We need a tethered underwater camera drone for people who inspect harbour walls, ship hulls, dams and fish pens. We build it as a specialist maker and sell through dealers, about 2,000 a year. One person carries it to the water, so keep it under 10 kg and, without its lights, within 700 x 350 x 250 mm. It works to 200 m in fresh and salt water, IP68 at that depth. It has to hold its place facing a 1 m/s current with 10 m of tether across the flow, and keep the camera on its target at any attitude, including straight up under a hull. We want at least 6,000 lm in the water, without silt glare washing out the picture.

A charge should last 4 hours of gentle inspection. Dealers already stock our 21.6 V chargers, so stay with that voltage. The crew must be able to change the battery by hand on a wet deck, with no tools and no risk to the electronics. The tether comes from our present reel: 4 mm thick, two thin signal cores, no power. People will lift the drone out by it, so its attachment must take 250 N, and any one handle must take 120 N. Customers will also hang up to 1.5 kg of their own samplers and sonars underneath.

Dealers do the repairs, so a broken propeller or thruster has to be a bench job with ordinary tools. Works cost should stay under about 1,800 euros. I'd rather see one good unit repeated than many special ones.

## Design

## What the water asks for

- **Depth.** 200 m is 20 bar. I size the hull for 30 bar, so that every unit can be proof tested above its rating.
- **Current.** The front is about 0.30 x 0.20 m. With a drag coefficient of 1, drag at 1 m/s is 0.5 x 1000 x 0.06 = 30 N. Ten metres of 4 mm tether add 0.5 x 1000 x 1.2 x 0.04 = 24 N. Surge must give 54 N.
- **Attitude.** The camera is fixed, so the vehicle needs all six motions, pitch and roll included.
- **Energy.** Four hours from about 300 Wh leaves a mean of 75 W.

## Eight thrusters, all oblique

| Choice | Option | Result |
|---|---|---|
| Thrusters, 15 N each | four level at 45 degrees, two upright side by side | surge 4 x 15 x 0.707 = 42 N; no pitch; loses |
| | four level, four upright | six motions, but still 42 N; loses |
| | **eight oblique** | surge 8 x 15 x 0.69 = 83 N; chosen |
| Battery | inside the one sealed hull | each change opens the electronics on deck; loses |
| | own tube below, about 62 mm for rings of six cells | takes the belly where accessories hang and adds a wet lead; loses |
| | **canister sliding in from aft** | chosen |
| Hull tube | acrylic | needs about 8 mm of wall for the same buckling pressure; a 103 mm bore won't take the keel of cells, 110 mm across; loses |
| | **aluminium, 2.25 mm wall** | chosen |

Each thruster is yawed 25 degrees and pitched 40 degrees. At rated thrust the eight together give 83 N in surge, 39 N in sway and 77 N in heave. Each of the six motions has its own pattern of signs, so they mix without disturbing each other.

The cost aim settles the rest: the same motor sits in all eight places, and only duct and propeller come in two hands.

## A motor that lets the water in

A shaft seal for 20 bar would drag and wear, so the motor runs flooded: a potted stator, an epoxy-coated steel yoke and open zirconia bearings on a 4 mm shaft. Drive is direct. The motor gives 0.053 N m/A x 3 A = 0.16 N m. At 2,400 rpm that is 251 rad/s x 0.16 = 40 W, estimated to make 15 N. Peak torque is 0.32 N m.

Thrust passes through a shim into an inner bearing ring, from the rotor cap one way and from a clip the other. An acetal ring overlaps the rotor with 0.1 mm of radial clearance against sand. Blade tips clear the duct by about 1 mm.

## The pressure hull

The hull is 119 mm outside and displaces about 6 litres, most of what the vehicle needs to float. The battery canister is its longest tube, at 231 mm. Its buckling pressure is 2.42 E (t/D)^2.5 / [0.92 (L/D - 0.45 (t/D)^0.5)] = 4.9 MPa, or 49 bar, with D = 117 mm at mid-wall and E = 69 GPa. A 1.5 mm wall would buckle near 18 bar.

Each tube joint has two O-rings of 2.5 mm cord, squeezed by a fifth. The window is 8 mm of toughened glass over a 45 mm aperture: 1.24 x 3 MPa x (22.5/8)^2 = 29 MPa at 30 bar. The lamps' 5 mm glass over 35 mm sees 1.24 x 3 x (17.5/5)^2 = 46 MPa. Toughened glass has a bending strength of about 120 MPa.

## Changing the battery on deck

Twenty-four 18650 cells, six in series and four in parallel, give 21.6 V and 24 x 3.6 x 3.5 = 302 Wh. Thrust is scaled to 28 A, or 7 A a cell against a rating of 10 A. The cells lie low in the canister as a keel.

The electronics stay shut behind their own bulkhead. Only the 24 mm barrel of the battery plug is sealed, with two small O-rings, so the pack draws out by hand. A screw head in a slot clocks the pack before the pins meet. Two latches under captive knurled nuts hold it.

## Frame, handles and tether

Four 10 mm rails carry the grips and join the two shells. Four 8 mm rods, clamped to the hull, carry the shells and the accessories on M3 seats.

- **Handle, 120 N.** The rail is held at 242 mm either side. With the whole pull at one end of the grip, 57 mm from the middle, the moment is 120 x 185 x 299 / 484 = 13,700 N mm. Over 90 mm³ that is 152 MPa at the rail's flats, against a yield of about 276 MPa.
- **Tether, 250 N.** A cord hitches round a cleat that bears on the rear shell's rod sockets. Each upper rod takes 125 N through an M3 end screw: 125/5.03 = 25 MPa, against 210 MPa for even the softest A4 grade.

## Light away from the lens

Two 35 W lamps of 4,000 lm stand on arms, each at least 140 mm to the side of the camera, so lit silt lies mostly out of its near view. Each arm swings 45 degrees either way and is clamped by a thumb screw.

## Pieces and processes

| Pieces | Material | Process and what it asks |
|---|---|---|
| Shells, grips | PC-ABS | injection moulded; 2.5 and 2 mm walls, draft |
| Ducts, propellers, lamp arms and brackets, tether anchor | PA6-GF30 | injection moulded; bores and screw wells cored |
| Forward tube, battery canister | 6061-T6 | drawn tube, turned from both ends |
| Connector section, bulkhead, caps, lid, tail, lamp bodies, bezels | 6061-T6 | turned; ports and slots milled or drilled |
| Rails; rods | 6061-T6 | bar, bent in T4 and then aged to T6; bar, sawn; both drilled in jigs |
| Saddles and caps | 6063-T6 | extruded and sawn; each a constant profile |
| Tray, camera disc, latches | 5052-H32 | laser cut; tray bent; disc's edge turned |
| Motor base, rotor cap; shaft; yoke | 6061-T6; 316; 430 | turned |
| Wear ring | acetal | turned |
| Cell holders; strips | PC-ABS V0; copper and DC01 steel | moulded; blanked |
| Floats | rigid foam | moulded; lid float die-cut |
| Trim weights | 316 | sawn, grooved, drilled |

At 2,000 a year the moulds pay on the shells, and more so on thruster pieces used four or eight times. The hull pieces stay turned, which needs jigs but no moulds.

**Bought:** stators and magnets, bearings, cells, camera, glass, LED modules, sockets, plugs and relief valve.

## Leads

Each thruster has one 5 mm three-core lead. It leaves through the wide strut of its duct, passes through a grip and plugs into the connector section. The tether plugs in on top, with slack between plug and cleat, so the plug takes no pull.

## Assembly and service

Sockets and bulkhead go into the connector section, then the tray with boards and camera, then the forward tube and nose. Rods, front shell, rails and rear shell follow, each shell with its thrusters already on. Lamps, plugs, grips and battery come next, then the latches, trim weights and tether.

A propeller comes off with two screws. For a whole thruster, the rail and grip beside it come off first, then three duct screws. To change only its duct or motor, the lead's plug must also be unsoldered.

## Check against the brief

| Target | Verdict |
|---|---|
| Under 10 kg | 8 kg budgeted, about 8.7 kg by estimate with all leads and boards; to be weighed |
| 700 x 350 x 250 mm without lights | met: 620 x 299 x about 200 mm, over valve and screw heads |
| 200 m, IP68 | canister and glass hold by calculation; the 9 mm floors of lid and bulkhead, each with a 30 mm hole, the tail's 5 mm floor and the camera cap's face, 4 mm at its thinnest, are still to be calculated; whole hull, lamps and floats to be tested at 30 bar |
| Fresh and salt water | six extra weights, each about 36 g in water, offset the sea's 25 g per litre on about 8.7 litres; to be tested |
| 1 m/s current | 83 N static against 54 N plus the lamps' drag, bow on; to be tested. Not held side-on |
| Any attitude | six independent motions; to be tested |
| 6,000 lm, little glare | 8,000 lm at the emitters; loss and glare to be tested |
| 4 hours, 21.6 V | voltage met, but the stocked chargers need an adaptor that fits the pack's plug and joins its wake pin to plus, which isn't in the model yet; a mean 75 W uses 300 of the 302 Wh, so there is no reserve; to be tested. Missed with both lamps at full, which alone take 70 W: before release the buyer must say whether the 4 hours include full light, and if they do, the pack must grow; the model still has the 24-cell pack |
| Battery by hand | no tool needed, and the hull stays sealed; draw force to be tested |
| Tether 250 N | screws hold a pull straight aft by calculation; anchor and shell to be tested, also with the pull at an angle |
| Handle 120 N | rail holds at 152 MPa by calculation; grip closure and shell ears to be tested |
| 1.5 kg of accessories | carried by the rods: all 15 N in mid-bay on one gives 15 x 238 / 4 / 20 mm³ = 45 MPa at a seat, against 276 MPa; accessories need their own floats, or heave must hold up to 15 N |
| Dealer repair | propeller met; a new duct or motor needs a soldering iron |
| 1,800 euros | not costed; parts and work must be priced before release; served by the repeated thruster, moulded covers and turned hull |

Three weak spots stay open, and the buyer must say whether the first two suit the crews. Full thrust draws about 20 A and empties the pack in some 40 minutes. Flooded motors need rinsing after salt water. The righting moment is small, by estimate a quarter of a newton metre, so the thrusters hold attitude rather than the ballast.

design.py (build123d, millimetres) builds the pieces and their assembly, and ends with product, the parts list, where each made piece names the folder of its shop programs. Part 1 of 4:

FILE: design.py
"""Tethered underwater camera vehicle: eight fixed oblique thrusters round a pressure hull, two floodlights, a battery that slides in from aft."""

from functools import cache
from math import acos, atan, cos, degrees, hypot, pi, radians, sin, sqrt, tan

from build123d import *

# The nose points to -x and port is -y. Sizes are measured from the middle of the hull, which stands AXIS_Z above the floor.
AXIS_Z = 100
DRAFT, SHUT_DRAFT = 1, 4  # the larger draft is for faces whose steel runs on to shut on the other half of the mould
EDGE_BREAK = 0.3  # on turned edges that a hand meets
CLEAR = {2.2: 2.5, 2.5: 2.9, 2.9: 3.2, 3: 3.4, 4: 4.5}  # clearance holes by screw size
PILOT = {2.2: 1.75, 2.9: 2.3}  # holes for thread-forming screws
CSK_D, CSK_H = 6.72, 1.86  # head of ISO 10642 M3

# Rails, rods and grips
RAIL_D, RAIL_END, RAIL_Y, RAIL_Z = 10, 247, 137.5, 62
RAIL_SEAT, RAIL_SEAT_L = 1.5, 13  # a flat on each end seats the ear and the whole face of its sleeve
SEAT_Y = RAIL_Y + RAIL_D / 2 - RAIL_SEAT
CRANK_X, CRANK_ANGLE, CRANK_R = 156, 24, 32
CORNER_X = 242  # the four side screws of each shell
ROD_D, ROD_END, ROD_R, ROD_ANGLE, ROD_THREAD = 8, 238, 70.5, 27, 12
ROD_Y, ROD_Z = ROD_R * sin(radians(ROD_ANGLE)), ROD_R * cos(radians(ROD_ANGLE))
ROD_HOLES = (-200, -150, -100, -50, 50, 100, 150, 200)  # M3 seats for accessories
SADDLE_D, SADDLE_W, SADDLE_FOOT, SADDLE_FLAT = 14, 10, 10, 6
SADDLE_GAP, SADDLE_TOP, SADDLE_CROWN = 1, 8, 8  # the screw draws cap, rod and saddle onto the hull, and enters it by 2 d
GRIP_Y, GRIP_END, GRIP_W, GRIP_R, GRIP_WALL = 124, 87, 18, 7.5, 2
GRIP_TOP, GRIP_BELLY, GRIP_HORN = 18, -14, -24  # from the rail's axis
HORN_X, BELLY_X = 70, 62
GRIP_RIBS = (-61, -57, -53, 53, 57, 61)
GRIP_KEY, GRIP_KEY_X, GRIP_KEY_L = 8.6, GRIP_RIBS[-2], 9.6  # the ribs straddle two pairs of shallow flats, so the rail has no hole where it bends most
GRIP_SCREWS = ((-77, -10), (0, 10), (77, -10))  # on the inboard face
GRIP_EDGE, GRIP_LIP, GRIP_LIP_AT = 3.5, (10, 1.6, 14), (77.5, -20.5)  # a lip on each horn: length, thickness, reach from the seam; x, z
GRIP_WELL, GRIP_FLOOR, GRIP_LEAD, LEAD_D = 4.6, 1.5, -17.5, 5

# Shells: a quarter of the outline seen from the end (y, z), and the arc of the rear edge seen from the side
SHELL_WALL, SHELL_EDGE = 2.5, 8
LOBE = ((123, 0), (126, 12), (133, 24), (140, 38), (144, 54), (144, 69), (137, 82), (124, 91), (108, 97), (92, 99.5), (76, 98), (60, 93), (46, 84))
FRONT_BROW = ((37, 72), (31, 62), (18, 59), (0, 61.5))
REAR_BROW = ((36, 75), (25, 71), (12, 71.5), (0, 72))
BACK_X, BACK_R, BACK_ANGLE = 261, 116, 32
SHELL_BASE, RIB_T = 200, 0.9
RIB_H = dict.fromkeys(LOBE[2:4] + LOBE[6:8], 5.5) | dict.fromkeys(LOBE[9:12], 3.7)  # by their place on the outline
NOSE_X, SWEEP = 287, 1000  # the face falls back by y * y / SWEEP
DOME_R, DOME_DROP, WING_BLEND = 59, 30, (20, 125)
INNER_DROP, INNER_Z, OUTER_DROP, OUTER_Z = 45, 50, 46, 100
WINDOW = ((65, 24), (92, 17.5), (120, 20), (114, 0))  # inner corner, waist, outer corner, outer side
WINDOW_X, WINDOW_SLOPE, WINDOW_DEPTH, WINDOW_TAPER = 279, 11, 8, 0.25
ROD_BOSS_D, ROD_BOSS_X, ROD_SOCKET, ROD_FLOOR = 12, 253, 6, 3
EAR_D, EAR_T = 12, 4.4
CORNER_WASHER = (4.3, 9, 0.8)  # ISO 7089 M4
ROD_WASHER, CORNER_SLEEVE, ROD_SLEEVE = (3.2, 6, 0.5), (4.3, 6.5, EAR_T), (3.2, 4.2, ROD_FLOOR)  # bore, d, length; the sleeves bear the preload
FOOT, FOOT_AT = (3, 7, 2), (219, 92, AXIS_Z - 1)  # a flat on each lobe, to stand on and to take the gate
FLANGE_R, FLANGE_X, FLANGE_T, COLLAR_X = 65, 244, 3, 248
DUCT_LUGS = ((233, 132.5, 73), (222, 104, 91), (244, 40.4, 53.5))  # x, y, z of the seats for a duct's three ears
LUG_D, LUG_T, LUG_HOLES = 7, 3, (14, 7.5, 7.5)
LUG_ROOM = 2  # at the duct's belly, the mould's parting steps off this far from each ear
HOOK_X, HOOK_T, HOOK_TOP, HOOK_W, HOOK_BAR, HOOK_NECK, HOOK_ROOT, TETHER_D = ROD_END - ROD_SOCKET, 4.5, 96, 30, 9, 20, 78, 4
HOOK_SLEEVE, HOOK_FLANGE, HOOK_ARCH, HOOK_DRAFT = 39, (3, 16), 65, 0.6
LOOP_CORD, LOOP_Z, SOCK_D, SOCK_L, SOCK_AT, SOCK_YAW, SOCK_PITCH = 3, HOOK_ROOT + 2, 6.5, 40, (262, -32, 90), 28, 14
LOCK_Z, LOCK_T, LOCK_L, LOCK_BOSS_D, LOCK_HOLE = 65.5, 3, 34, 11, 4.2
LOCK_LEAN, LOCK_PLAY = 10, 0.7  # a latch lies on the floor of the tail's groove, with this play on each side
LOCK_NUT_L, LOCK_NUT_PLAY, LOCK_SCREW_L = 11, 1.5, 25  # the head of the bonded pivot screw keeps nut and latch on the vehicle
INSERT_HOLE, INSERT_KNURL, INSERT_L = 5.6, 6.3, 8  # heat-set insert M4

# Thruster: z runs from the duct's outer rim toward the propeller
DUCT_AT, DUCT_YAW, DUCT_PITCH, DUCT_SLIDE = (265, 80, 68), 25, 40, 35
DUCT_L, DUCT_RIM_R, DUCT_BELLY_R, DUCT_BELLY_Z, DUCT_TAIL_R, DUCT_THROAT_R, DUCT_LIP = 52, 40, 42, 30.3, 41, 38.3, 1.4
POD_R, POD_TIP, POD_WALL, SEAT_Z = 17.5, -23, 2, 22
STRUT_T, STRUT_Z, LEAD_STRUT_W, LEAD_Z = 2.4, 8, 9, 19
MOTOR_SCREW_R, WELL_D, WELL_WALL, WELL_FLOOR = 11.5, 6.2, 1.4, 3.5
WELL_MOUTH, WELL_MOUTH_Z = (3.5, 11), -13  # half axes of the oval that cuts the pod's skin back to a land at each well
BASE_D, BASE_Z, BASE_PILOT_D, BASE_PILOT_Z, POST_D, POST_Z = 31.28, 27, 13, 18, 12, 45
BEARING_D, BEARING_SEAT, BEARING_W, BEARING_RACE_D, POST_BORE = 9, 8.99, 4, 5.6, 7.5  # bearing 684
SHAFT_D, SHAFT_Z, SHAFT_FLAT, CLIP_D, CLIP_T, WASHER_T = 4, 15, 0.4, 3.2, 0.6, 0.5
STATOR_D, STATOR_Z, TAIL_R, TAIL_D, TAIL_SLOT = 24.4, 44, 9.7, 5, 6
MAGNET_BORE, YOKE_BORE, YOKE_D, YOKE_Z = 25, 28, 31, (28, 48)
YOKE_COAT = 0.05  # epoxy, for which the steel is turned smaller
FLUSH_D, FLUSH_R, FLUSH_HOLES = 2, 11.4, 6  # silt and rinsing water leave the bell by these holes in its cap
CAP_Z, CAP_HUB_D, SET_SCREW_Z, PROP_SCREW_R = (POST_Z + WASHER_T, 49, 54), 20, 51.5, 6.5
RING_BORE, RING_Z = 31.2, 31  # 0.1 of radial clearance on the yoke keeps sand out
RING_LIP_D, RING_LIP_Z = 29.4, 23  # the motor screws pinch this lip, so the ring stays when it swells
HUB_Z, CONE_Z, PROP_TIP, PROP_FLOOR = 31.5, 49, 69, 2
HUB_VENT = (8, 2.4, 8)  # length, width, height of a slot that joins the cap's flush holes to the open screw wells
BLADES, BLADE_Z, BLADE_PITCH, BLADE_LAND = 3, 41, 62, 0.7
BLADE = ((12, 20, 3), (20, 26, 2.6), (27, 34, 2.3), (32, 36, 2.1), (35.3, 24, 1.8), (37.1, 9, 1.3))  # radius, chord, thickness

# Hull: stations along x
HULL_D, TUBE_BORE, SEAT_D, SPIGOT_D, SPIGOT_L, SPIGOT_BORE = 119, 114.5, 115, 114.92, 19, 102.4
SPIGOT_MOUTH, SPIGOT_ROOT = 106, 7.5
GROOVES, GROOVE_W, GROOVE_D, CORD = (8.9, 13.5), 3.4, 111, 2.5
RELIEF_D, RELIEF_L = 116.2, 7  # wider than the O-rings, which pass the screw holes without touching
JOINT_SCREW, JOINT_THREAD, JOINT_SIZE, JOINT_HEAD, JOINT_HOLE = 4.5, 5.3, 2.5, (4.5, 1.3), 4.7  # the flush heads hold the tube in shear
CAP_X, SECTION_X, BATTERY_X, CANISTER_X, TAIL_X = -240, -112, 8, 41, 272
BEZEL_D, BEZEL_L, APERTURE_D, NECK_D, NECK_L = 73, 18.5, 45, 66, 8.5
BAFFLES, BAFFLE_STEP, BAFFLE_Z = 5, 0.2, 3  # fine steps in the bezel's mouth, 1 apart
GLASS_X, GLASS_D, GLASS_T = -277, 56, 8
SECTION_BORE, SECTION_ROOM, SECTION_THIN, SECTION_RIB, END_SCREW_R = 98, 106, 110, 6, 52.5
FLAT_R, POCKET_W, CARD_POCKET_W = HULL_D / 2 - 2, 22, 32
PORT_D, CARD_D, PLUG_D = 12, 18, 10  # fine threads of pitch 1
TETHER_HOLE, ELBOW_HOLE = PORT_D + 0.1, PLUG_D + 0.1  # plain
THRUSTER_PORTS, SIDE_PORTS, CARD_X, TETHER_X = (-91, -54), (-93, -63, -33), -88, -52
# Ports: angle from the top toward port, x, thread or hole
PORTS = [(a, x, PORT_D) for a in (45, 135, 225, 315) for x in THRUSTER_PORTS] + [(a, x, PORT_D) for a in (90, 270) for x in SIDE_PORTS]
PORTS += [(0, CARD_X, CARD_D), (0, TETHER_X, TETHER_HOLE), (180, SIDE_PORTS[0], PLUG_D), (180, SIDE_PORTS[1], PLUG_D), (180, SIDE_PORTS[2], PORT_D)]
SOCKET_AF, SOCKET_HEX, SOCKET_TAIL, SOCKET_TOP, PLUG_TOP = 17, 4, 8, 12, 43
CARD_CAP_D, CARD_NECK_D, PORT_CAP_D, CAP_H = 26, 22, 16, 11
CARD_CAP_H, CARD_ROOM = 14, (14, 2.5)  # d and depth of the room for the card, which stands 2 out of its slot
TETHER_FLANGE, TETHER_SCREW_Y = (31, 20, 3), 11  # two screws key the tether socket and draw it onto its flat from outside
NUTTED_TAIL, ELBOW_NUT = 13, (16, 5)  # a lamp's elbow is aimed in a plain hole, then locked from inside by an ISO 4035 nut
BULKHEAD_D, BULKHEAD_T, BULKHEAD_PLUG, BULKHEAD_BORE, BULKHEAD_FLOOR = 113, 3, 11.5, 90, 6
CONTACT_D, CONTACT_FLANGE_D, CONTACT_T, CONTACT_SCREW_R, CONTACT_THREAD = 30, 50, 3, 20.5, 6.5
CONTACT_PINS = ((6, 0, 3), (-6, 0, 3), (2, 7, 1), (-2, 7, 1))  # x, y, d, alike in battery plug and hub board
CONTACT_NETS = {"PACK_N": "GND", "PACK_P": "VBAT", "PACK_DATA": "PACK_DATA", "WAKE": "WAKE"}  # pin by pin: in the battery, in the vehicle
CONTACT_KEY = (0, -7, 4)  # a guide post, longer than the pins
LID_FLOOR, LID_T, CONTACT_CUPS = 29, 9, 7  # lid and bulkhead each bear the full pressure
DOCK_D, DOCK_L, DOCK_DEPTH, DOCK_RING, DOCK_SEALS = 24, 11, 16, (21, 2), (6.8, 10.6)  # only the plug's barrel is sealed: 40 N of friction
GUIDE_D, KEY_Z, KEY_SLOT, DRAIN_D, DRAIN_Z = 114.85, 14.5, 6, 4, 25.5  # the lid's skirt floods; its slot takes the key before the plug enters
TAIL_L, TAIL_FLAT_D, TAIL_GROOVE, TAIL_GROOVE_D, TAIL_FLOOR = 48, 80, 2.5, 112, 5
TAIL_BOSS_D, TAIL_BOSS_H, BAIL_WIRE, BAIL_R, BAIL_LEG, BAIL_BEND, BAIL_GRIP = 24, 6, 2.5, 17, 18, 4.5, 3

# Electronics
TRAY_T, TRAY_W, TRAY_L, TRAY_BEND = 2, 76, 111.5, 2
TRAY_EAR, TRAY_EAR_H, TRAY_SCREW_ANGLE = (46.5, 55.3), 13.5, 9
TRAY_TAB, DISC_SCREW, DISC_D, CLINCH_D = 24, (31, 8.5), 90, 4.2
WING_X, WING_R, WING_LEAN, WING_PAD = (-74, -13), 54.7, 13, (58, 16, 3)  # a wing on each side leads the heat through a gap pad into the tube
DISC_LOBE, DISC_SPAN, DISC_RING = 20, 102, (101, 3.5)  # the disc's four lobes rest in a greased rubber ring in the camera cap
DISC_LAND, DISC_LEAD = (0.4, 0.9), 30  # from, to; ahead of this land each lobe has a lead-in, deeper than the ring's squeeze, and behind it a chamfer
CAMERA_W, CAMERA_T, CAMERA_HOLES, CAMERA_SOCKET, LENS_D, LENS_L = 32, 13, 26, 10, 18, 11
BOARD_T, BOARD_X, BOARD_L, MOTOR_BOARD_W, MAIN_BOARD_W = 1.6, -186, 96, 82, 68
BOARD_HOLES = ((-42, -29), (-42, 29), (22, -29), (22, 29))
BOARD_CORNER, SPACER_L, STANDOFF_L, PAD, PAD_X = 2, 4, 18, (24, 72, 5), 2  # the pads are squeezed by a fifth
HUB_D, HUB_HOLE_R, HUB_STANDOFF, HUB_STUD = 88, 37, 10, 4.5
VOLTS, THRUSTER_AMPS, LAMP_AMPS = 21.6, 3, 2.8
MOTOR_LINK = ("STOP", "GND", "CANH", "CANL")
NODE_STRAPS = ("GND", "+3V3")  # the link's fifth wire tells a motor board whether it is the upper or the lower one
HUB_LINK = ("VAUX", "GND", "CAN2H", "CAN2L", "DIM", "PACK_DATA", "WAKE")
ACCESSORY_LINK, DEPTH_LINK, CARD_LINK = ("VACC", "GND", "CAN2H", "CAN2L"), ("+3V3", "SCL", "SDA", "GND"), ("+5V", "USB_DM", "USB_DP", "GND")
CAMERA_LINK = ("+5V", "+5V", "GND", "GND", "ETH_TXP", "ETH_TXN", "ETH_RXP", "ETH_RXN", "UART_TX", "UART_RX", "USB_DP", "USB_DM")

# Battery
CELL_D, CELL_L = 18.4, 65
CELL_ARCS = ((45.9, 8, 25.2), (25.8, 4, 46))  # radius, cells, angle between them: the cells lie low along the canister's wall, as a keel
CELL_PAD, THERMISTOR = (30, 10, 3), (8, 4, 2)  # length, width, thickness; a pad leads each outer cell's heat into the canister
CELL_RING = (9, 17.5, 0.3)  # bore, d, thickness of the insulator round a flat plus pole
HOLDER_H, HOLDER_FLOOR, HOLDER_POCKET, HOLDER_FOOT, HOLDER_WEB, HOLDER_CORES = 10, 1.5, 18.6, 2.7, 9, (6, 2.5)
HOLDER_ROOT = 0.6  # radius between a pocket's wall and its lip, as large as the cell's edge allows
TIE_Y, TIE_Z, TIE_LOW, PACK_STANDOFF = 31.5, 14, -34.3, 35
TIES = ((-TIE_Y, TIE_Z), (TIE_Y, TIE_Z), (0, TIE_LOW))
HOLDER_RIB, FIN_ANGLE, FIN_PLAY, HOLDER_BOSS = 2, 33, 0.1, (5, 8, 6)  # the squeezed pads hold the fins up against the canister
PACK_X = BATTERY_X + LID_FLOOR + LID_T + PACK_STANDOFF
MODULE_L = CELL_L + 2 * (HOLDER_FLOOR + HOLDER_FOOT)
STRIP_T, STRIP_W, STRIP_CORNER, STRIP_HOLE = 0.3, 8, 0.4, 11
END_TAB, BRIDGE_TAB = (20, 10), (0, 6)  # place and width: an end tab carries the pack's current, a bridge tab only senses
BMS_Z, BMS_L, BMS_W, BMS_HOLE = 25, 176, 70, 2.7
PACK_AMPS, THERMISTOR_NETS = 28, (("TS1", "B0"), ("TS2", "VMID"))

# Floodlight: the arm's z runs from its pivot to the head, the head's z from its face backward
LAMP_X, LAMP_LEAN, LAMP_SWING, PIVOT_H, LAMP_TOE = -178, 42, 45, 14, 12
HEAD_AT = (-41, 0, 82)
ARM_FOOT, ARM_TOP, ARM_WALL = (9, 1.5, 16, 10.5), (84, 7, 25, 19), 2.2  # height, shift aft, half length, half width
ARM_SCREWS, ARM_SCREW_L, ARM_GRIP, ARM_THREAD, ARM_HEEL = (-9, 11.5), 55, 4, 6, 29.2
KNUCKLE_D, FINGER_T, FINGER_GAP, KNOB_TURN = 13, 3, 3.2, 60
NUT_POCKET, PIVOT_COVER = 5, (12, 1)
SLEEVE_D, SLEEVE_X, SLEEVE_SCREW_X, SLEEVE_FLAT, SLEEVE_BOSS_D = 12.8, (-48, 18), 12, 8, 9
SLEEVE_HOLE = 4.1  # close on its screw, which keys the bracket to the rail
LAMP_D, LAMP_L, LAMP_EDGE, LAMP_NECK_D = 50, 78, 5, 46
LAMP_BEZEL_D, LAMP_BEZEL_L, LAMP_MOUTH_D, LAMP_APERTURE_D, LAMP_RINGS = 53, 24, 41, 33, (14, 20)
SPANNER_D, SPANNER_R, SPANNER_Z = 4, 19.5, 3.5  # notches for a pin spanner in the bezel's mouth
LAMP_GLASS_D, LAMP_GLASS_Z, LAMP_GLASS_T = 38, 5, 5
LAMP_BORE, LAMP_ROOM, LAMP_FLOOR, LED_Z, LED_D, LED_SCREW_R, SINK_T = 35, 30, 74.5, 25, 28, 11.5, 5
SINK_BORE, SINK_D = 32.9, 32.84  # the LED seat slides in on heat paste, and a threaded ring clamps it to its shoulder
SEAT_RING, SEAT_RING_SLOT = (29, 34, 6), (3, 1.5)  # bore, thread of pitch 1, length; width and depth of the slots for a ring key
LAMP_BAYS = ((41, 14.5, 19), (46, 33.5, 46), (35, 45, 54), (46, 52.5, 74))  # d, from, to; the ribs between them take the arm's screws
ELBOW_L, ELBOW_DROP, ELBOW_TURN = 22, 17, 62
EMITTER_D = 11
CUTOUT, CUTOUT_Y = (7, 15, 3.6), -6

# Floats and trim weights
FLOAT_PLAN, FLOAT_R, FLOAT_Z, FLOAT_GAP, FLOAT_FLOOR = ((-230, 50), (-178, 50), (-122, 9)), 100, 40, 0.5, 14
FLOAT_BROW = 68  # from here its face is raked at 45 degrees
GRIP_FLOAT_START, GRIP_FLOAT_END, GRIP_FLOAT_Z = 4, GRIP_RIBS[3] - 0.9, 3.5
LID_FLOAT = (51, 113, 6)  # bore, d, thickness
POD_FLOAT_Z, POD_FLOAT_GAP = SHAFT_Z - 2, 0.1
WEIGHT, WEIGHT_GROOVE, WEIGHT_OFFSET = (14, 12, 36), 3, 12  # the screw stands off the middle, so a weight that is turned round moves half a seat's pitch
WEIGHT_X, WEIGHT_TOP = ROD_HOLES[0], ROD_D / 2 - WEIGHT_GROOVE + WEIGHT[1]

LOW = (Align.CENTER, Align.CENTER, Align.MIN)
HIGH = (Align.CENTER, Align.CENTER, Align.MAX)
SIGNS = ((1, 1), (-1, 1), (-1, -1), (1, -1))
SLOPE = tan(radians(DRAFT))


def turned(profile):
    """A solid of revolution about z. A point (r, z, radius) is reached by an arc; a positive radius turns left."""
    with BuildPart() as part:
        with BuildSketch(Plane.XZ):
            with BuildLine():
                for a, b in zip(profile, [*profile[1:], profile[0]]):
                    if len(b) > 2:
                        RadiusArc(a[:2], b[:2], -b[2])
                    else:
                        Line(a[:2], b)
            make_face()
        revolve(axis=Axis.Z)
    return part.part


def peg(start, way, d, length, draft=0):
    """A round peg of diameter d at its start; a positive draft widens it."""
    plane = Plane(origin=start, z_dir=way)
    return Solid.make_cone(d / 2, d / 2 + length * tan(radians(draft)), length, plane) if draft else Solid.make_cylinder(d / 2, length, plane)


def ring_profile(bore, d, z0, z1, edge=0):
    r0, r1 = bore / 2, d / 2
    return [(r0 + edge, z0), (r1 - edge, z0), (r1, z0 + edge), (r1, z1 - edge), (r1 - edge, z1), (r0 + edge, z1), (r0, z1 - edge), (r0, z0 + edge)] if edge else [(r0, z0), (r1, z0), (r1, z1), (r0, z1)]


def radial(angle, r, z):
    """A place on a round piece whose z points outward; the angle counts from the piece's +y."""
    return Rot(0, 0, angle) * Pos(0, r, z) * Rot(-90, 0, 0)


def thruster_plane(end, side, up):
    """The frame of one thruster; its y points to the side where the lead leaves."""
    yaw, pitch = radians(DUCT_YAW), radians(DUCT_PITCH)
    axis = Vector(-end * cos(pitch) * cos(yaw), side * cos(pitch) * sin(yaw), -up * sin(pitch))
    return Plane(origin=(end * DUCT_AT[0], side * DUCT_AT[1], up * DUCT_AT[2]), x_dir=Vector(-end, 0, 0).cross(axis), z_dir=axis)


# ---------------------------------------------------------------- shells, rails and grips


def crown(y, z, domed):
    """How far out a shell's face stands at y, z: swept wings that curl back toward the lobes, and the dome round the camera."""
    t = min(max((abs(y) - WING_BLEND[0]) / (WING_BLEND[1] - WING_BLEND[0]), 0), 1)
    outer = t**3 * (10 - 15 * t + 6 * t * t)
    wing = y * y / SWEEP + (1 - outer) * INNER_DROP * z**6 / (z**6 + INNER_Z**6) + outer * OUTER_DROP * abs(z / OUTER_Z) ** 3
    dome = DOME_DROP * (hypot(y, z) / DOME_R) ** 7
    return NOSE_X - (wing * dome / (wing**6 + dome**6 + 1e-12) ** (1 / 6) if domed else wing)


def bezier(points, t):
    return points[0] if len(points) == 1 else bezier([a + (b - a) * t for a, b in zip(points, points[1:])], t)


def crown_point(y, z, domed, inset):
    normal = Vector(1, crown(y - 0.5, z, domed) - crown(y + 0.5, z, domed), crown(y, z - 0.5, domed) - crown(y, z + 0.5, domed)).normalized()
    return Vector(crown(y, z, domed), y, z) - normal * inset


def shell_outline(domed):
    """Points all round a shell, each with the way inward."""
    quarter = LOBE + (FRONT_BROW if domed else REAR_BROW)
    half = [*quarter[:-1], *((-y, z) for y, z in quarter[:0:-1])]
    points = [Vector(0, s * y, s * z) for s in (1, -1) for y, z in half]
    return [(p, Vector(1, 0, 0).cross((after - p).normalized() + (p - before).normalized()).normalized()) for before, p, after in zip(points[-1:] + points, points, points[1:] + points)]


def shell_rim(p, inward, domed, inset):
    """A line up the rim at the outline's point p: skirt, rolled edge, and on out through the face."""
    near, out = p + inward * SHELL_EDGE, p + inward * 2
    start, end = crown_point(near.Y, near.Z, domed, inset - 0.6), crown_point(out.Y, out.Z, domed, inset + 0.9)
    corner = start + (end - start) * (((start - p).dot(inward) - inset) / (start - end).dot(inward))
    back = Vector(-1, 0, 0) - inward * 2 * SLOPE
    hem = corner + back * (corner - start).length
    return [hem + back * (hem.X - SHELL_BASE + inset), hem, (start + corner * 2 + hem) / 4, start, Vector(NOSE_X + 9, start.Y, start.Z)]


@cache
def shell_body(domed, inset=0.0):
    """A shell's form as a solid, or what lies inset inside it."""
    lines = [shell_rim(p, inward, domed, inset) for p, inward in shell_outline(domed)]
    loops = [Edge.make_spline(list(ring), periodic=True, parameters=list(range(len(ring) + 1))) for ring in zip(*lines)]
    rings = [Wire([loop.trim(k / 4, (k + 1) / 4) for k in range(4)]) for loop in loops]
    skin = [face for band in (rings[:2], rings[1:4], rings[3:]) for face in Shell.make_loft(band).faces()]
    face = Face.make_surface_from_array_of_points([[crown_point(y, z, domed, inset) for z in range(-104, 105, 4)] for y in range(-152, 153, 4)], tol=0.08, min_deg=3)
    with BuildPart() as part:
        add(Solid(Shell([Face(rings[0]), *skin, Face(rings[-1])])).fix())
        add(Solid.extrude(face, (120, 0, 0)), mode=Mode.SUBTRACT)
    return part.part


def shell_ribs():
    """Short ribs inside the skirt of each lobe."""
    ribs = []
    for p, inward in shell_outline(True):
        if height := RIB_H.get((abs(p.Y), abs(p.Z))):
            with BuildPart() as rib:
                with BuildSketch(Plane(origin=p + (SHELL_BASE + 10, 0, 0), x_dir=inward, z_dir=(1, 0, 0))):
                    Rectangle(2 * height, RIB_T)
                extrude(amount=65, taper=-0.6)
            ribs.append(rib.part)
    return ribs


def behind_shell(shift=0.0):
    """All that lies behind a shell's rear edge."""
    angle = radians(BACK_ANGLE)
    x, z = BACK_X + shift - BACK_R * (1 - cos(angle)), BACK_R * sin(angle)
    far = (x - 160 * sin(angle), z + 160 * cos(angle))
    with BuildPart() as part:
        with BuildSketch(Plane.XZ):
            with BuildLine():
                ThreePointArc((x, -z), (BACK_X + shift, 0), (x, z))
                Polyline((x, z), far, (far[0], -far[1]), (x, -z))
            make_face()
        extrude(amount=200, both=True)
    return part.part


def window_body(side, grow, front, back):
    """The four-sided opening between two ducts, from front to back of the shell's face, narrowing inward."""
    (y0, z0), (y1, z1), (y2, z2), (y3, _) = WINDOW
    slope = radians(WINDOW_SLOPE)
    face = Plane(origin=(WINDOW_X, side * y1, 0), x_dir=(-sin(slope), side * cos(slope), 0), z_dir=(cos(slope), side * sin(slope), 0))
    with BuildPart() as part:
        for level in (front, -back):
            g = grow + level * WINDOW_TAPER
            a, b = (y0 - y1 - g, z0 + 1.3 * g), (y2 - y1 + 1.7 * g, z2 + 1.4 * g)
            with BuildSketch(face.offset(level)) as sketch:
                with BuildLine():
                    ThreePointArc(a, (0, z1 + g), b)
                    ThreePointArc(b, (y3 - y1 + g, 0), (b[0], -b[1]))
                    ThreePointArc((b[0], -b[1]), (0, -z1 - g), (a[0], -a[1]))
                    Line((a[0], -a[1]), a)
                make_face()
                fillet(sketch.vertices(), 1.5 + grow)
        loft()
    return part.part


DUCT_ROOM = [(DUCT_RIM_R + 0.5, -12), (DUCT_RIM_R + 0.5, 0), (DUCT_BELLY_R + 0.3, 17), (DUCT_BELLY_R + 0.3, DUCT_L)]
LOCK_X = TAIL_X + TAIL_GROOVE + LOCK_PLAY


def duct_room():
    """The opening that a duct takes in its shell."""
    return Rot(0, 0, -90) * turned([(0, DUCT_ROOM[0][1]), *DUCT_ROOM, (0, DUCT_L)])


def rod_boss():
    """The outer part of the boss that takes a rod's end."""
    r = ROD_BOSS_D / 2
    return turned([(0, ROD_END), (r + 0.05, ROD_END), (r - 0.3, ROD_BOSS_X - 1), (r - 1.3, ROD_BOSS_X, 1), (0, ROD_BOSS_X)])


def rail_pads(length, thickness):
    """The flats inside the skirt that the rails bear on."""
    with BuildPart() as part:
        with BuildSketch(Plane.YZ.offset(CORNER_X)):
            with GridLocations(2 * SEAT_Y + thickness + 0.3, 2 * RAIL_Z, 2, 2):
                Rectangle(thickness, EAR_D + 0.2)
        extrude(amount=length, taper=-DRAFT)
    return part.solids()


def rod_places():
    return [Pos(0, s * ROD_Y, u * ROD_Z) * Rot(0, 90, 0) for s, u in SIGNS]


ROD_SOCKETS = [(ROD_END - ROD_SOCKET, s * ROD_Y, u * ROD_Z) for s, u in SIGNS]
LUGS = [(x, s * y, u * z) for x, y, z in DUCT_LUGS for s, u in SIGNS]


@cache
def shell_room(domed):
    """The hollow of a shell, round its window frames, lugs, bosses and ribs."""
    with BuildPart() as room:
        add(shell_body(domed, SHELL_WALL))
        add([window_body(s, SHELL_WALL - 0.5, 4, WINDOW_DEPTH) for s in (1, -1)], mode=Mode.SUBTRACT)
        add([peg(p, (1, 0, 0), LUG_D - 1, 30, DRAFT) for p in LUGS] + [peg(p, (1, 0, 0), ROD_BOSS_D - 0.5, 30, DRAFT) for p in ROD_SOCKETS], mode=Mode.SUBTRACT)
        add(shell_ribs() + rail_pads(25, 8), mode=Mode.SUBTRACT)
        if not domed:
            add(peg((COLLAR_X, 0, 0), (1, 0, 0), HULL_D + 5, 45, DRAFT), mode=Mode.SUBTRACT)  # collar that guides the battery
    return room.part


def face_bosses(domed):
    return [place * rod_boss() for place in rod_places()] + [peg((LOCK_X, 0, u * LOCK_Z), (-1, 0, 0), LOCK_BOSS_D, 35, DRAFT) for u in (1, -1) if not domed]


def edge_bosses():
    """What stands out behind a shell's edge: lugs, sockets, feet, pads and the ears of the corner screws."""
    stubs = [peg(p, (1, 0, 0), LUG_D - 1.4, 6, DRAFT) for p in LUGS] + [peg(p, (1, 0, 0), ROD_BOSS_D - 1, 16, DRAFT) for p in ROD_SOCKETS]
    feet = [Pos(FOOT_AT[0], s * FOOT_AT[1] - FOOT[1] / 2, u * FOOT_AT[2] - FOOT[2] / 2) * Solid.make_box(*FOOT) for s, u in SIGNS]
    return stubs + feet + rail_pads(5.5, 1.8) + [peg((CORNER_X, s * SEAT_Y, u * RAIL_Z), (0.6 * SLOPE, s, 0), EAR_D, EAR_T) for s, u in SIGNS]


def face_holes():
    """Windows, and the wells of the rod screws."""
    seat = ROD_END + ROD_FLOOR
    well = turned([(0, ROD_END), (ROD_SLEEVE[1] / 2, ROD_END), (ROD_SLEEVE[1] / 2, seat), (WELL_D / 2, seat), (WELL_D / 2 + 0.4, seat + 22), (0, seat + 22)])
    return [window_body(s, 0, 5, WINDOW_DEPTH + 1) for s in (1, -1)] + [place * well for place in rod_places()]


def face_bores(domed):
    """The opening for the camera, or those for the battery and the inserts of its locks."""
    if domed:
        return [peg((NOSE_X - 12, 0, 0), (1, 0, 0), BEZEL_D + 0.2, 14, DRAFT)]
    insert_hole = turned([(0, -1), (INSERT_HOLE / 2, -1), (INSERT_HOLE / 2, INSERT_L + 1), (INSERT_HOLE / 2 - 0.35, 36), (0, 36)])
    holes = [Pos(LOCK_X, 0, u * LOCK_Z) * Rot(0, -90, 0) * insert_hole for u in (1, -1)]
    return holes + [peg((COLLAR_X - 8, 0, 0), (1, 0, 0), HULL_D + 0.5, 50, DRAFT)]


def back_holes():
    pilots = [peg((x - 1, s * y, u * z), (1, 0, 0), PILOT[2.9] + 0.1, depth + 1, -0.6) for (x, y, z), depth in zip(DUCT_LUGS, LUG_HOLES) for s, u in SIGNS]
    return pilots + [peg((ROD_END, y, z), (-1, 0, 0), ROD_D + 0.1, ROD_SOCKET + 1, DRAFT) for _, y, z in ROD_SOCKETS]


def corner_holes():
    return [peg((CORNER_X, s * (SEAT_Y - 1), u * RAIL_Z), (0, s, 0), CORNER_SLEEVE[1], 8) for s, u in SIGNS]


def shell_flange(domed):
    """The front shell's flange behind the dome."""
    with BuildPart() as part:
        with BuildSketch(Plane.YZ.offset(FLANGE_X)):
            Circle(FLANGE_R)
            Rectangle(2 * ROD_Y - ROD_BOSS_D - 2, 3 * FLANGE_R, mode=Mode.INTERSECT)
        extrude(amount=FLANGE_T)
    return [part.part] if domed else []


def shell(domed):
    with BuildPart() as part:
        add(shell_body(domed))
        add(face_bosses(domed))
        add(behind_shell(), mode=Mode.SUBTRACT)
        add(shell_flange(domed))
        add(shell_room(domed), mode=Mode.SUBTRACT)
        add(edge_bosses())
        add([thruster_plane(1, s, u).location * duct_room() for s, u in SIGNS] + face_holes() + face_bores(domed) + back_holes() + corner_holes(), mode=Mode.SUBTRACT)
    return part.part


def make_front_shell():
    return shell(domed=True)


def make_rear_shell():
    return shell(domed=False)


def rail_path():
    inner = CRANK_X - (RAIL_Y - GRIP_Y) / tan(radians(CRANK_ANGLE))
    half = [(inner, 0), (CRANK_X, RAIL_Y - GRIP_Y), (RAIL_END, RAIL_Y - GRIP_Y)]
    with BuildLine() as path:
        Polyline([(-x, y) for x, y in half[::-1]] + half)
        fillet(path.vertices().sort_by(Axis.X)[1:-1], CRANK_R)
    return path.wire()


def rail_holes():
    """Tapped cross holes: place on the surface, way in, thread."""
    y, lean = RAIL_Y - GRIP_Y, radians(LAMP_LEAN)
    holes = [(s * CORNER_X, Vector(0, -1, 0), 4) for s in (1, -1)] + [(s * (LAMP_X + SLEEVE_SCREW_X), Vector(0, -cos(lean), sin(lean)), 4) for s in (1, -1)]
    return [(Vector(x, y, 0) - way * RAIL_D / 2, way, d) for x, way, d in holes]


def make_rail():
    path = rail_path()
    with BuildPart() as part:
        with BuildSketch(Plane(origin=(-RAIL_END, RAIL_Y - GRIP_Y, 0), x_dir=(0, 0, 1), z_dir=(1, 0, 0))):
            Circle(RAIL_D / 2)
        sweep(path=path)
        chamfer(part.faces().filter_by(GeomType.PLANE).edges(), 1)
        add([peg(at - way, way, d, RAIL_D + 2) for at, way, d in rail_holes()], mode=Mode.SUBTRACT)
        with GridLocations(2 * GRIP_KEY_X, 0, 2, 1):
            with Locations([(0, 0, u * (GRIP_KEY + RAIL_D) / 2) for u in (1, -1)]):
                Box(GRIP_KEY_L, RAIL_D, RAIL_D, mode=Mode.SUBTRACT)
        with Locations([(s * RAIL_END, SEAT_Y - GRIP_Y + RAIL_D / 2) for s in (1, -1)]):
            Box(2 * RAIL_SEAT_L, RAIL_D, RAIL_D, mode=Mode.SUBTRACT)
    return part.part


def make_rod():
    with BuildPart() as part:
        Cylinder(ROD_D / 2, 2 * ROD_END)
        with Locations(Pos(0, 0, ROD_END), Pos(0, 0, -ROD_END) * Rot(180, 0, 0)):
            Hole(1.5, ROD_THREAD)
        with Locations([radial(0, ROD_D / 2, z) for z in ROD_HOLES]):
            Hole(1.5, ROD_D)
        with Locations(radial(0, ROD_D / 2, 0)):
            Hole(CLEAR[3] / 2, ROD_D)
    return part.part


def anchor_seats():
    """Where the anchor's screws bear; each goes into the last seat of an upper rod."""
    flat = SADDLE_FLAT - (HOOK_X - ROD_HOLES[-1]) * tan(radians(HOOK_DRAFT))
    return [Pos(ROD_HOLES[-1], 0) * Rot(s * ROD_ANGLE, 0, 0) * Pos(0, 0, ROD_R + flat) for s in (1, -1)]


def anchor_bores(way):
    """The half of each sleeve's bore that opens aft (1) or forward (-1)."""
    return [peg((HOOK_X - HOOK_SLEEVE / 2, s * ROD_Y, ROD_Z), (way, 0, 0), ROD_D + 0.2, HOOK_SLEEVE / 2 + 1, HOOK_DRAFT) for s in (1, -1)]


def anchor_body():
    """A T-shaped cleat on a flanged bridge, with a sleeve for each upper rod."""
    back = Plane.YZ.offset(HOOK_X)
    side = [(0, 0), (ROD_Y, ROD_Z), (ROD_Y - 2, ROD_Z + 5), (HOOK_NECK / 2, HOOK_ROOT), (HOOK_NECK / 2, HOOK_TOP - HOOK_BAR), (HOOK_W / 2, HOOK_TOP - HOOK_BAR), (HOOK_W / 2, HOOK_TOP)]
    with BuildPart() as part:
        with BuildSketch(back) as sketch:
            Polygon(side + [(-y, z) for y, z in side[:0:-1]], align=None)
            fillet([v for v in sketch.vertices() if abs(v.X) == HOOK_W / 2], 4)
        extrude(amount=-HOOK_T, taper=DRAFT)
        add(peg(back.origin, (-1, 0, 0), 2 * (HOOK_ARCH + 1), HOOK_T, DRAFT), mode=Mode.SUBTRACT)
        with BuildSketch(back):
            Circle(HOOK_ARCH + HOOK_FLANGE[0])
            Circle(HOOK_ARCH, mode=Mode.SUBTRACT)
            Polygon((0, 0), (2 * ROD_Y, 2 * ROD_Z), (-2 * ROD_Y, 2 * ROD_Z), align=None, mode=Mode.INTERSECT)
        extrude(amount=-HOOK_FLANGE[1], taper=HOOK_DRAFT)
        with BuildSketch(back):
            with PolarLocations(ROD_R, 2, 90 - ROD_ANGLE, 4 * ROD_ANGLE):
                Circle(SADDLE_D / 2)
                with Locations((SADDLE_FLAT, 0)):
                    Rectangle(3, SADDLE_D, align=(Align.MIN, Align.CENTER), mode=Mode.SUBTRACT)
        extrude(amount=-HOOK_SLEEVE, taper=HOOK_DRAFT)
    return part.part


def make_tether_anchor():
    """It bears on the rear shell's rod sockets, so the tether's pull goes straight into the rods."""
    with BuildPart() as part:
        add(anchor_body())
        add(anchor_bores(1) + anchor_bores(-1), mode=Mode.SUBTRACT)
        with Locations(anchor_seats()):
            Hole(CLEAR[3] / 2, SADDLE_FLAT)
    return part.part


SOCK = Pos(SOCK_AT) * Rot(0, 0, -SOCK_YAW) * Rot(0, 90 - SOCK_PITCH, 0)


def make_tether_loop():
    """A braided sock, whipped onto the tether, whose cord is hitched tight round the cleat's neck."""
    r = LOOP_CORD / 2
    with BuildSketch(Plane.XY.offset(LOOP_Z)) as hitch:
        with Locations((HOOK_X - HOOK_T / 2, 0)):
            RectangleRounded(HOOK_T + LOOP_CORD, HOOK_NECK + LOOP_CORD + 0.4, r + 0.3)
    path = hitch.sketch.face().outer_wire()
    knot, splice = Vector(HOOK_X + r + 1.2, 0, LOOP_Z), (SOCK * Pos(0.3, SOCK_D / 2 - 0.3, 8 - SOCK_L / 2)).position
    with BuildPart() as part:
        with BuildSketch(Plane(origin=path @ 0, z_dir=path % 0)):
            Circle(r)
        sweep(path=path)
        add(peg(knot - (0, 4, 0), (0, 1, 0), LOOP_CORD + 2, 8))
        add(peg(knot, splice - knot, LOOP_CORD, (splice - knot).length))
        with Locations(SOCK):
            Cylinder(SOCK_D / 2, SOCK_L)
            Cylinder(TETHER_D / 2, SOCK_L, mode=Mode.SUBTRACT)
    return part.part


def saddle_sketch(side):
    """The saddle under a rod (-1), or the cap over it (1)."""
    with BuildSketch() as sketch:
        Circle(SADDLE_D / 2)
        RectangleRounded(SADDLE_CROWN, 2 * SADDLE_TOP, 1)
        Rectangle(SADDLE_FOOT, ROD_R - HULL_D / 2 + 2, align=(Align.CENTER, Align.MAX))
        with Locations((0, -ROD_R)):
            Circle(HULL_D / 2, mode=Mode.SUBTRACT)
        Circle(ROD_D / 2, mode=Mode.SUBTRACT)
        with Locations((0, side * (SADDLE_D + SADDLE_GAP / 2))):
            Rectangle(2 * SADDLE_D, 2 * SADDLE_D, mode=Mode.INTERSECT)
    return sketch.sketch


def saddle_half(side):
    with BuildPart() as part:
        extrude(saddle_sketch(side), amount=SADDLE_W / 2, both=True)
        with Locations(radial(0, SADDLE_TOP, 0)):
            Hole(CLEAR[3] / 2, 2 * SADDLE_D)
    return part.part


def make_saddle():
    return saddle_half(-1)


def make_saddle_cap():
    return saddle_half(1)


@cache
def grip_body(inset=0.0):
    """A whole grip round its rail's axis, with a horn at each end."""
    end = GRIP_END - inset
    stations = [(end + 1, GRIP_HORN), (HORN_X + inset / 2, GRIP_HORN), (BELLY_X + inset / 2, GRIP_BELLY)]
    with BuildPart() as part:
        for x, low in [(-x, low) for x, low in stations] + stations[::-1]:
            with BuildSketch(Plane.YZ.offset(x)):
                with Locations((0, (GRIP_TOP + low) / 2)):
                    RectangleRounded(GRIP_W - 2 * inset, GRIP_TOP - low - 2 * inset, GRIP_R - inset)
        loft(ruled=True)
        with BuildSketch():
            lean = GRIP_W * SLOPE
            Polygon((end, 0), (end - lean, GRIP_W), (lean - end, GRIP_W), (-end, 0), (lean - end, -GRIP_W), (end - lean, -GRIP_W), align=None)
        extrude(amount=30, both=True, mode=Mode.INTERSECT)
        fillet([e for e in part.edges() if abs(e.center().X) > end - 1 and abs(e.center().Y) > 0.1], GRIP_EDGE - inset)
    return part.part


def grip_half(side):
    with BuildPart() as room:
        add(grip_body(GRIP_WALL))
        with BuildSketch():
            with Locations([(x, 0) for x in GRIP_RIBS]):
                Polygon((0.55, 0), (0.7, GRIP_W / 2), (-0.7, GRIP_W / 2), (-0.55, 0), (-0.7, -GRIP_W / 2), (0.7, -GRIP_W / 2), align=None)
        extrude(amount=30, both=True, mode=Mode.SUBTRACT)
        add([peg((x, -side, z), (0, side, 0), 4.8 if side > 0 else 7.2, GRIP_W, DRAFT) for x, z in GRIP_SCREWS], mode=Mode.SUBTRACT)
    with BuildPart() as part:
        add(grip_body())
        add(room.part, mode=Mode.SUBTRACT)
        split(bisect_by=Plane.ZX, keep=Keep.TOP if side > 0 else Keep.BOTTOM)
        with BuildSketch(Plane.YZ):
            Circle(RAIL_D / 2 + 0.1)
            Rectangle(GRIP_W, GRIP_KEY + 0.1, mode=Mode.INTERSECT)
            with Locations((0, GRIP_LEAD)):
                Circle(LEAD_D / 2)
        extrude(amount=GRIP_END + 1, both=True, mode=Mode.SUBTRACT)
        add([peg((s * HORN_X, 0, 0), (s, 0, 0), RAIL_D + 0.2, GRIP_END) for s in (1, -1)], mode=Mode.SUBTRACT)
    return part.part


def make_grip_outer():
    with BuildPart() as part:
        add(grip_half(1))
        add([peg((x, 0, z), (0, 1, 0), PILOT[2.2], 7) for x, z in GRIP_SCREWS], mode=Mode.SUBTRACT)
    return part.part


def make_grip_inner():
    with BuildPart() as part:
        add(grip_half(-1))
        with BuildPart():
            with BuildSketch(Plane.XZ.offset(GRIP_WALL)):
                with Locations([(s * GRIP_LIP_AT[0], GRIP_LIP_AT[1]) for s in (1, -1)]):
                    Rectangle(*GRIP_LIP[:2])
            extrude(amount=GRIP_LIP[2] - GRIP_WALL, taper=DRAFT)
            add(grip_body(GRIP_WALL / 2), mode=Mode.SUBTRACT)
        add([peg((x, 0, z), (0, -1, 0), CLEAR[2.2], 2) for x, z in GRIP_SCREWS], mode=Mode.SUBTRACT)
        add([peg((x, -GRIP_FLOOR, z), (0, -1, 0), GRIP_WELL, GRIP_W, DRAFT) for x, z in GRIP_SCREWS], mode=Mode.SUBTRACT)
    return part.part


# ---------------------------------------------------------------- thruster


def bullet(r, base, shoulder, tip):
    """The outline of a pod or hub: a slim cone from base to shoulder, then an ogive with a small flat for the sprue."""
    way = 1 if tip > base else -1
    return [(0, base), (r, base), (r - abs(shoulder - base) * SLOPE, shoulder), (3, tip - way, way * 1.5 * abs(tip - shoulder)), (1.2, tip, way * 5), (0, tip)]


def motor_screws():
    return PolarLocations(MOTOR_SCREW_R, 3, 30).local_locations


def duct_ears():
    """The seat of each ear in the duct's frame; z is the way its screw comes from."""
    frame = thruster_plane(1, 1, 1)
    way = frame.to_local_coords(frame.origin - Vector(1, 0, 0))
    return [Plane(origin=frame.to_local_coords(Vector(seat)), x_dir=(1, 0, 0), z_dir=way) for seat in DUCT_LUGS]


def duct_bore():
    return [(DUCT_TAIL_R - DUCT_LIP, DUCT_L), (DUCT_THROAT_R + 0.3, CONE_Z - 2), (DUCT_THROAT_R, SEAT_Z), (DUCT_RIM_R - DUCT_LIP, 0)]


def duct_land():
    """A flat rib from the inner ear up to the belly, so that the ear draws from the mould"""
    ear = duct_ears()[2]
    foot = [ear.from_local_coords((0, y, z)) for y, z in ((-LUG_D, 0), (-LUG_D / 2, 0), (LUG_D / 2, LUG_T), (LUG_D, LUG_T))]
    left, right, lean = foot[1].Y - LUG_ROOM, foot[2].Y + LUG_ROOM, DUCT_BELLY_Z * tan(radians(SHUT_DRAFT))
    with BuildPart() as part:
        with BuildSketch(Plane.YZ):
            Polygon((left + lean, 0), (right - lean, 0), (right, DUCT_BELLY_Z), (left, DUCT_BELLY_Z), align=None)
            Polygon([(p.Y, p.Z) for p in foot] + [(foot[-1].Y, DUCT_L), (foot[0].Y, DUCT_L)], align=None, mode=Mode.INTERSECT)
        extrude(amount=DUCT_BELLY_R)
        add(peg((0, 0, 0), (0, 0, 1), 2 * DUCT_BELLY_R + 0.6, DUCT_L, -0.5), mode=Mode.INTERSECT)
    return part.part


def strut(width, front):
    """A strut along y from pod to duct, with a round leading edge."""
    with BuildPart() as part:
        with BuildSketch(Plane.XZ.offset(-POD_R + 4)) as sketch:
            nose = width / 2 - (SEAT_Z - front) * SLOPE
            Polygon((-nose, front), (nose, front), (width / 2, SEAT_Z), (-width / 2, SEAT_Z), align=None)
            fillet(sketch.vertices().group_by(Axis.Y)[0], nose * 0.9)
        extrude(amount=POD_R - 4 - DUCT_THROAT_R - 1)
    return part.part


def lead_channel(grow=0.0):
    """The groove in the wide strut, open toward the propeller."""
    r = LEAD_D / 2 + 0.25 + grow
    with BuildPart() as part:
        with BuildSketch(Plane.XZ):
            with BuildLine():
                ThreePointArc((-r, LEAD_Z), (0, LEAD_Z - r), (r, LEAD_Z))
                Polyline((r, LEAD_Z), (r + 0.1, SEAT_Z), (-r - 0.1, SEAT_Z), (-r, LEAD_Z))
            make_face()
        extrude(amount=-DUCT_THROAT_R - 2)
        add(turned(ring_profile(2 * POD_R - 8, 2 * DUCT_THROAT_R - 0.2 + 2 * grow, 0, DUCT_L)), mode=Mode.INTERSECT)
    return part.part

@cache
def make_duct_right():
    with BuildPart() as part:
        add(turned([(0, 0), (DUCT_RIM_R - 0.7, 0), (DUCT_RIM_R, 0.7, 0.8), (DUCT_TAIL_R, DUCT_L - 0.7, 220), (DUCT_TAIL_R - 0.7, DUCT_L, 0.8), (0, DUCT_L)]))
        for ear in duct_ears():
            with BuildSketch(ear):
                Circle(LUG_D / 2)
                if ear.origin.Y < DUCT_THROAT_R / 2:
                    Rectangle(LUG_D + 4, LUG_D, align=(Align.MAX if ear.origin.X > 0 else Align.MIN, Align.CENTER))
                else:
                    Rectangle(LUG_D, 2 * LUG_D + 3, align=(Align.CENTER, Align.MAX))
            extrude(amount=LUG_T)
        add(duct_land())
        add(turned([(0, DUCT_L), *duct_bore(), (0, 0)]), mode=Mode.SUBTRACT)
        add(turned(bullet(POD_R, SEAT_Z, 4, POD_TIP)))
        add(strut(LEAD_STRUT_W, LEAD_Z - 5.5))
        add([Rot(0, 0, a) * strut(STRUT_T, STRUT_Z) for a in (120, 240)])
        with BuildPart(mode=Mode.SUBTRACT):
            add(turned(bullet(POD_R - POD_WALL, SEAT_Z, 4, POD_TIP + POD_WALL + 0.5)))
            add([peg(s.position + (0, 0, SEAT_Z), (0, 0, -1), WELL_D + 2 * WELL_WALL, 45, DRAFT) for s in motor_screws()], mode=Mode.SUBTRACT)
        add([peg(s.position + (0, 0, SEAT_Z - WELL_FLOOR), (0, 0, -1), WELL_D, 45, DRAFT) for s in motor_screws()], mode=Mode.SUBTRACT)
        with BuildSketch(*(Plane(s * radial(-90, 0, WELL_MOUTH_Z)) for s in motor_screws())):
            Ellipse(*WELL_MOUTH)
        extrude(amount=POD_R - MOTOR_SCREW_R, mode=Mode.SUBTRACT)
        add([peg(s.position + (0, 0, SEAT_Z), (0, 0, -1), CLEAR[3], 4) for s in motor_screws()], mode=Mode.SUBTRACT)
        add([peg(ear.origin, ear.z_dir, CLEAR[2.9], LUG_T) for ear in duct_ears()], mode=Mode.SUBTRACT)
        add(lead_channel(), mode=Mode.SUBTRACT)
        add(peg((0, DUCT_THROAT_R - 2, LEAD_Z), (0, 1, 0), LEAD_D + 0.3, 8), mode=Mode.SUBTRACT)
    return part.part


def make_duct_left():
    with BuildPart() as part:
        add(mirror(make_duct_right(), Plane.YZ, mode=Mode.PRIVATE))
    return part.part


def blade_plane(r):
    """The plane of the blade's section at radius r; its x is the chord."""
    angle = atan(BLADE_PITCH / (2 * pi * r))
    return Plane(origin=(r, 0, BLADE_Z), x_dir=(0, cos(angle), sin(angle)), z_dir=(1, 0, 0))


def propeller_wells():
    return [peg((s * PROP_SCREW_R, 0, CAP_Z[2] + PROP_FLOOR), (0, 0, 1), WELL_D, 15, DRAFT) for s in (1, -1)]


def hub_vent():
    with BuildPart() as part:
        with BuildSketch(Plane.XY.offset(CAP_Z[2])):
            Rectangle(*HUB_VENT[:2])
        extrude(amount=HUB_VENT[2], taper=SHUT_DRAFT)
    return part.part


@cache
def make_propeller_right():
    with BuildPart() as blade:
        for r, chord, thickness in BLADE:
            with BuildSketch(blade_plane(r)):
                with BuildLine():
                    for s in (1, -1):
                        edge = Vector(s * chord / 2, s * BLADE_LAND / 2)
                        Line((edge.X, -edge.Y), edge)
                        Bezier(edge, (0, s * (thickness - BLADE_LAND / 2)), (-edge.X, edge.Y))
                make_face()
        loft()
    screws = [Vector(s * PROP_SCREW_R, 0, CAP_Z[2]) for s in (1, -1)]
    with BuildPart() as part:
        add(turned([(0, HUB_Z), (POD_R - (BLADE_Z - HUB_Z) * SLOPE, HUB_Z), *bullet(POD_R, BLADE_Z, CONE_Z, PROP_TIP)[1:]]))
        with PolarLocations(0, BLADES, 60):
            add(blade.part)
        with BuildPart(mode=Mode.SUBTRACT):
            add(turned(bullet(YOKE_D / 2 + 0.55, HUB_Z - 1, CONE_Z + 0.2, PROP_TIP - POD_WALL - 0.3)))
            add([peg(s, (0, 0, 1), WELL_D + 2 * WELL_WALL, 15, DRAFT) for s in screws], mode=Mode.SUBTRACT)
        add([*propeller_wells(), hub_vent()], mode=Mode.SUBTRACT)
        add([peg(s, (0, 0, 1), CLEAR[3], 3) for s in screws], mode=Mode.SUBTRACT)
    return part.part


def make_propeller_left():
    with BuildPart() as part:
        add(mirror(make_propeller_right(), Plane.YZ, mode=Mode.PRIVATE))
    return part.part


BASE_FOOT = [(BASE_PILOT_D / 2 - 0.4, BASE_PILOT_Z), (BASE_PILOT_D / 2, BASE_PILOT_Z + 0.4), (BASE_PILOT_D / 2, SEAT_Z), (RING_LIP_D / 2 - 0.1, SEAT_Z)]
BASE_FOOT += [(RING_LIP_D / 2 - 0.1, RING_LIP_Z), (BASE_D / 2 - 0.3, RING_LIP_Z), (BASE_D / 2, RING_LIP_Z + 0.8)]
BASE_POST = [(POST_D / 2 - 0.4, POST_Z), (POST_D / 2 - 0.02, POST_Z - 0.4), (POST_D / 2 - 0.02, BASE_Z), (BASE_D / 2 - 0.3, BASE_Z), (BASE_D / 2, BASE_Z - 0.8)]


def bearing_seat(mouth, floor):
    way = 1 if floor > mouth else -1
    return [(BEARING_D / 2 + 0.3, mouth), (BEARING_SEAT / 2, mouth + 0.3 * way), (BEARING_SEAT / 2, floor), (POST_BORE / 2, floor)]


def make_motor_base():
    with BuildPart() as part:
        add(turned(BASE_FOOT + BASE_POST[::-1] + bearing_seat(POST_Z, POST_Z - BEARING_W) + bearing_seat(BASE_PILOT_Z, BASE_PILOT_Z + BEARING_W)[::-1]))
        with Locations(motor_screws()):
            Hole(1.5, BASE_Z + 1)
        with BuildSketch(Plane.XY.offset(SEAT_Z)):
            SlotCenterPoint((0, BASE_D / 2), (0, TAIL_R), TAIL_SLOT)  # open to the rim, for the stator's tail and lead
        extrude(amount=BASE_Z - SEAT_Z, mode=Mode.SUBTRACT)
    return part.part


CLIP_Z = BASE_PILOT_Z - 0.1 - WASHER_T - CLIP_T  # thrust either way goes through a washer into an inner ring, with 0.1 of end play


def make_motor_shaft():
    r, top = SHAFT_D / 2, CAP_Z[2]
    with BuildPart() as part:
        add(turned([(0, SHAFT_Z), (r - 0.3, SHAFT_Z), (r, SHAFT_Z + 0.6), (r, top - 0.3), (r - 0.3, top), (0, top)]))
        add(turned(ring_profile(CLIP_D, 2 * SHAFT_D, CLIP_Z - 0.05, CLIP_Z + CLIP_T)), mode=Mode.SUBTRACT)
        with Locations((0, r - SHAFT_FLAT, CAP_Z[1])):
            Box(SHAFT_D, 1, 6, align=(Align.CENTER, Align.MIN, Align.MIN), mode=Mode.SUBTRACT)
    return part.part


CAP_SKIRT_Z = STATOR_Z - 0.8
CAP_SPIGOT = [(YOKE_BORE / 2 - 0.3, CAP_SKIRT_Z), (YOKE_BORE / 2 - 0.01, CAP_SKIRT_Z + 0.3), (YOKE_BORE / 2 - 0.01, YOKE_Z[1]), (YOKE_D / 2, YOKE_Z[1])]
CAP_RECESS = [(STATOR_D / 2 + 0.5, CAP_SKIRT_Z), (STATOR_D / 2 + 0.5, CAP_Z[0]), (SHAFT_D / 2 + 0.01, CAP_Z[0])]
CAP_HUB = [(CAP_HUB_D / 2 - 0.3, CAP_Z[2]), (CAP_HUB_D / 2, CAP_Z[2] - 0.3), (CAP_HUB_D / 2, CAP_Z[1]), (YOKE_D / 2, CAP_Z[1])]


def make_rotor_cap():
    with BuildPart() as part:
        add(turned([*CAP_RECESS[::-1], *CAP_SPIGOT, *CAP_HUB[::-1], (SHAFT_D / 2 + 0.01, CAP_Z[2])]))
        with Locations([(s * PROP_SCREW_R, 0, CAP_Z[2]) for s in (1, -1)]):
            Hole(1.5)
        with Locations((0, 0, CAP_Z[1])):
            with PolarLocations(FLUSH_R, FLUSH_HOLES):
                Hole(FLUSH_D / 2)
        with Locations(radial(0, CAP_HUB_D / 2, SET_SCREW_Z)):
            Hole(1.5, CAP_HUB_D / 2)
    return part.part


YOKE_STEEL = (YOKE_BORE + 2 * YOKE_COAT, YOKE_D - 2 * YOKE_COAT, *YOKE_Z, 0.4)


def make_rotor_yoke():
    with BuildPart() as part:
        add(turned(ring_profile(*YOKE_STEEL)))
    return part.part


RING_INSIDE = [(RING_BORE / 2 + 0.3, RING_Z), (RING_BORE / 2, RING_Z - 0.3), (RING_BORE / 2, RING_LIP_Z), (RING_LIP_D / 2, RING_LIP_Z)]


def make_wear_ring():
    with BuildPart() as part:
        add(turned([(RING_LIP_D / 2, SEAT_Z), (POD_R, SEAT_Z), (POD_R, RING_Z - 0.3), (POD_R - 0.3, RING_Z), *RING_INSIDE]))
    return part.part


def make_stator():
    """Nine teeth, wound in star and potted, with the tail in which the lead is moulded."""
    with BuildPart() as part:
        add(turned(ring_profile(POST_D, STATOR_D, BASE_Z, STATOR_Z, 0.5)))
        with Locations((0, 0, (BASE_Z + STATOR_Z) / 2)):
            with PolarLocations(STATOR_D / 2, 9, 20):
                Box(1, 1.5, 12, mode=Mode.SUBTRACT)
        with Locations((0, TAIL_R, LEAD_Z - 3)):
            Cylinder(TAIL_D / 2 - 0.1, BASE_Z - LEAD_Z + 4, align=LOW)
        with BuildSketch(Plane.XY.offset(SEAT_Z)):
            SlotCenterPoint((0, BASE_D / 2), (0, TAIL_R), TAIL_SLOT - 0.1)  # a tongue, bedded in glue, shuts the base's slot against sand
            Circle(RING_LIP_D / 2 - 0.1, mode=Mode.INTERSECT)
        extrude(amount=BASE_Z - SEAT_Z)
    return part.part


def make_magnet_ring():
    with BuildPart() as part:
        add(turned(ring_profile(MAGNET_BORE, YOKE_BORE - 0.06, YOKE_Z[0] + 0.5, STATOR_Z - 1)))
    return part.part


# ---------------------------------------------------------------- hull: each piece's z points aft, its y up

HULL_R = HULL_D / 2
SECTION_L = BATTERY_X - SECTION_X
JOINT_ANGLES = (0, 90, 180, 270)
PILOT_R = RELIEF_D / 2 - 0.06


def spigot(shoulder, way):
    """From a spigot's end, with its lead-in, over the step that takes the screws, back to the hull's skin."""
    end, r = shoulder + way * SPIGOT_L, SPIGOT_D / 2
    step = [(r, shoulder + way * (RELIEF_L + 0.8)), (PILOT_R, shoulder + way * (RELIEF_L - 0.2)), (PILOT_R, shoulder)]
    return [(r - 0.5, end), (r, end - way * 1.2), *step, (HULL_R - 0.3, shoulder), (HULL_R, shoulder - way * 0.3)]


def seat(mouth, way):
    """The bore that a spigot seals in: a relief past the screw holes, then a lead-in of 20 degrees for the O-rings."""
    relief = [(RELIEF_D / 2 + 0.2, mouth), (RELIEF_D / 2, mouth + way * 0.5), (RELIEF_D / 2, mouth + way * RELIEF_L)]
    return relief + [(SEAT_D / 2, mouth + way * (RELIEF_L + 1.6)), (SEAT_D / 2, mouth + way * (SPIGOT_L + 1))]


def spigot_bore(shoulder, way):
    """From a spigot's end inward: thin under the seals, thick under the screws."""
    return [(SPIGOT_MOUTH / 2, shoulder + way * SPIGOT_L), (SPIGOT_MOUTH / 2, shoulder + way * (SPIGOT_ROOT + 1.5)), (SPIGOT_BORE / 2, shoulder + way * SPIGOT_ROOT)]
